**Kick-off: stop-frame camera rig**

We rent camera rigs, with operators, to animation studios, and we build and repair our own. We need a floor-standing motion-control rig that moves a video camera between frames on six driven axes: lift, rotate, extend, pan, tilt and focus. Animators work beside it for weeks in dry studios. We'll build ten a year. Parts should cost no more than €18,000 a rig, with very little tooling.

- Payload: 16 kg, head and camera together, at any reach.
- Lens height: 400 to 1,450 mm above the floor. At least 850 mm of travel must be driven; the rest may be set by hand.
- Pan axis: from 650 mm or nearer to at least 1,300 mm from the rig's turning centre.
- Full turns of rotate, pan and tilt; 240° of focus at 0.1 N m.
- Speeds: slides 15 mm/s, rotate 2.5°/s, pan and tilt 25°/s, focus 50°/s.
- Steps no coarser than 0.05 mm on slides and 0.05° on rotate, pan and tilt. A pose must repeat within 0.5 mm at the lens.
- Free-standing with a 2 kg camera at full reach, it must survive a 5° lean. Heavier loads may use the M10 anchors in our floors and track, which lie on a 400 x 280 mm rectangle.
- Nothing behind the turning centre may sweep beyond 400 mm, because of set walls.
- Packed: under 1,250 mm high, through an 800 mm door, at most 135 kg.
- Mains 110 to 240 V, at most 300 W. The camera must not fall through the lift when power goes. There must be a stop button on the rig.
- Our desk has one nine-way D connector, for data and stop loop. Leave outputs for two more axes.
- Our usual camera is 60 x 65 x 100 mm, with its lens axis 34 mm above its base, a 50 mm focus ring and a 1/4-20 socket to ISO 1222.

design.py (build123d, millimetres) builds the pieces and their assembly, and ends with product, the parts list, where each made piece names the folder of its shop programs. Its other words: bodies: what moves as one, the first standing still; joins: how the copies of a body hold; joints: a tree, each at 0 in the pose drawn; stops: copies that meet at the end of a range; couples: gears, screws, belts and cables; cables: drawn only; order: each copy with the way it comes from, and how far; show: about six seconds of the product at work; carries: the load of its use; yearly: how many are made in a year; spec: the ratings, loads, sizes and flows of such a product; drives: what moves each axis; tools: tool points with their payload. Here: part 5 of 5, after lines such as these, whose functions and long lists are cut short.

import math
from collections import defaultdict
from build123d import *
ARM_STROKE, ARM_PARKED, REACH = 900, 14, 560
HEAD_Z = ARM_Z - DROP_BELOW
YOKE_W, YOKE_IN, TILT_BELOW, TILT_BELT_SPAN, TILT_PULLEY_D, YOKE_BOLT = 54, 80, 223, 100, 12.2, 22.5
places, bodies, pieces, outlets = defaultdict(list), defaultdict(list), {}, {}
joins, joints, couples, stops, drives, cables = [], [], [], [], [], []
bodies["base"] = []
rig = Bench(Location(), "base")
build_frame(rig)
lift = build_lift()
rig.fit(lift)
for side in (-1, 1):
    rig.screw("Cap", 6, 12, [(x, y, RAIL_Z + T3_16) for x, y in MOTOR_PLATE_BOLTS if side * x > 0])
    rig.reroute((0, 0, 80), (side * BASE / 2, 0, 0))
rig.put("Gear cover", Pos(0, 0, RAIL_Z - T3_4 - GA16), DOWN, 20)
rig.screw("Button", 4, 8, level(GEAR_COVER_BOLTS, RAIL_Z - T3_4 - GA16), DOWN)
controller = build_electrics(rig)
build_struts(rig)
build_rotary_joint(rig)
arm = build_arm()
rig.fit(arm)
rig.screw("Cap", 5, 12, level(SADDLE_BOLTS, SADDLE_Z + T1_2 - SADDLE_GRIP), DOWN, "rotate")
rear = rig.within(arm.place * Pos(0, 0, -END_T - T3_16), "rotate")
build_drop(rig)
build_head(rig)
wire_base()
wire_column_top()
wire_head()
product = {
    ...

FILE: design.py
    "bodies": bodies,
    "joins": joins,
    "joints": joints,
    "couples": couples,
    "stops": stops,
    "drives": drives,
    "tools": [{"on": "Camera platform-1", "at": [REACH, 0, HEAD_Z - TILT_BELOW], "payload_kg": 16}],
    # Supply rails
    #   Mains, 110 to 240 V, 3 A: the umbilical's three cores go through a gland to the supply, which has the fuse and switch; its earth goes on to the deck's tag.
    #   24 V, 12.5 A: supply to output board, 10.2 A if all motors peak at once. Two relays in series feed the axes, once the stop loop has charged the drivers through a resistor.
    #   Stop loop, 24 V behind a 1 A fuse: the rig's button (upper D plug), then the desk's (data link), then both relay coils and the lift's brake.
    #     The processor reads the loop and the point between the relays: it keeps the relays off until the desk resets it, and refuses to start if a contact has stuck.
    #   Camera, 24 V behind a 0.5 A fuse, not switched.
    #   5 V, 1 A: the board's converter, for its processor, the step and direction lines and the Hall switches, which open at a magnet as a broken lead does.
    # Drives and inputs: each axis has a fuse, a socket (two poles each for 24 V and its return) and a grey lead to the deck, and keeps its own pair of cores up to its driver
    #   Each column has two flat cables: twelve cores of 0.34 mm2 for power; seventeen of 0.08 mm2 and a coaxial core for signals and video.
    #   Lift: 4 A, fuse 5 A; driver on the deck, motor 5 A; brake 0.33 A; limit switch at the mouth, with an input for each end.
    #   Rotate: 1.1 A, fuse 2 A; lift's flat cables, junction box and driver under the bracket, motor 1.7 A; datum switch behind the bracket.
    #   Extend: 2.3 A, fuse 3 A; loop past the rotary joint, junction box and driver on the arm, motor 2.8 A; limit switch as on the lift.
    #   Pan, tilt, focus: 0.9, 0.8 and 0.35 A, fuses 1.5, 1.5 and 1 A; arm's flat cables, three drivers on the drop's hatch, motors 1.7, 1.5 and 0.7 A; datum switches on pan and tilt.
    #   Rotate, pan and tilt are jogged to within 20 degrees of their datum, and search no further for it; focus is set from the lens's near stop.
    #   Camera: supply, trigger and video go from under the controller to the deck, with the axes' cores to the drop, and by its own lead. The video leaves with the umbilical.
    "cables": cables,
    # On its feet it keeps 7 degrees against tipping within the desk's limits on reach: 1,460 mm with 2 kg on the platform, 1,250 with 5 kg, 1,100 with 8 kg, 900 with 13 kg.
    # Those limits are only a second guard: with anything over 2 kg, at any reach, it is anchored to floor or track, by four M10 through the jack sleeves. It is moved on its castors with the arm in and the lift down.
    "carries": [{"on": ["Camera platform-1"], "newtons": 127}],  # the rated 16 kg, less the head
    "order": rig.steps,
    "show": [
        {"move": {"lift": -560, "rotate": -50, "extend": 420, "pan": -50, "tilt": 20}, "seconds": 2},
        {"move": {"lift": -200, "rotate": 30, "extend": 900, "pan": 60, "tilt": 45, "focus": 100}, "seconds": 2},
        {"move": {"lift": 300, "rotate": 0, "extend": 500, "pan": 0, "tilt": 70, "focus": -100}, "seconds": 1.5},
        {"move": {"lift": 0, "extend": 0, "tilt": 0, "focus": 0}, "seconds": 1.5},
    ],
    "spec": {"grams": 115000, "volts": 230, "watts": 300},
}
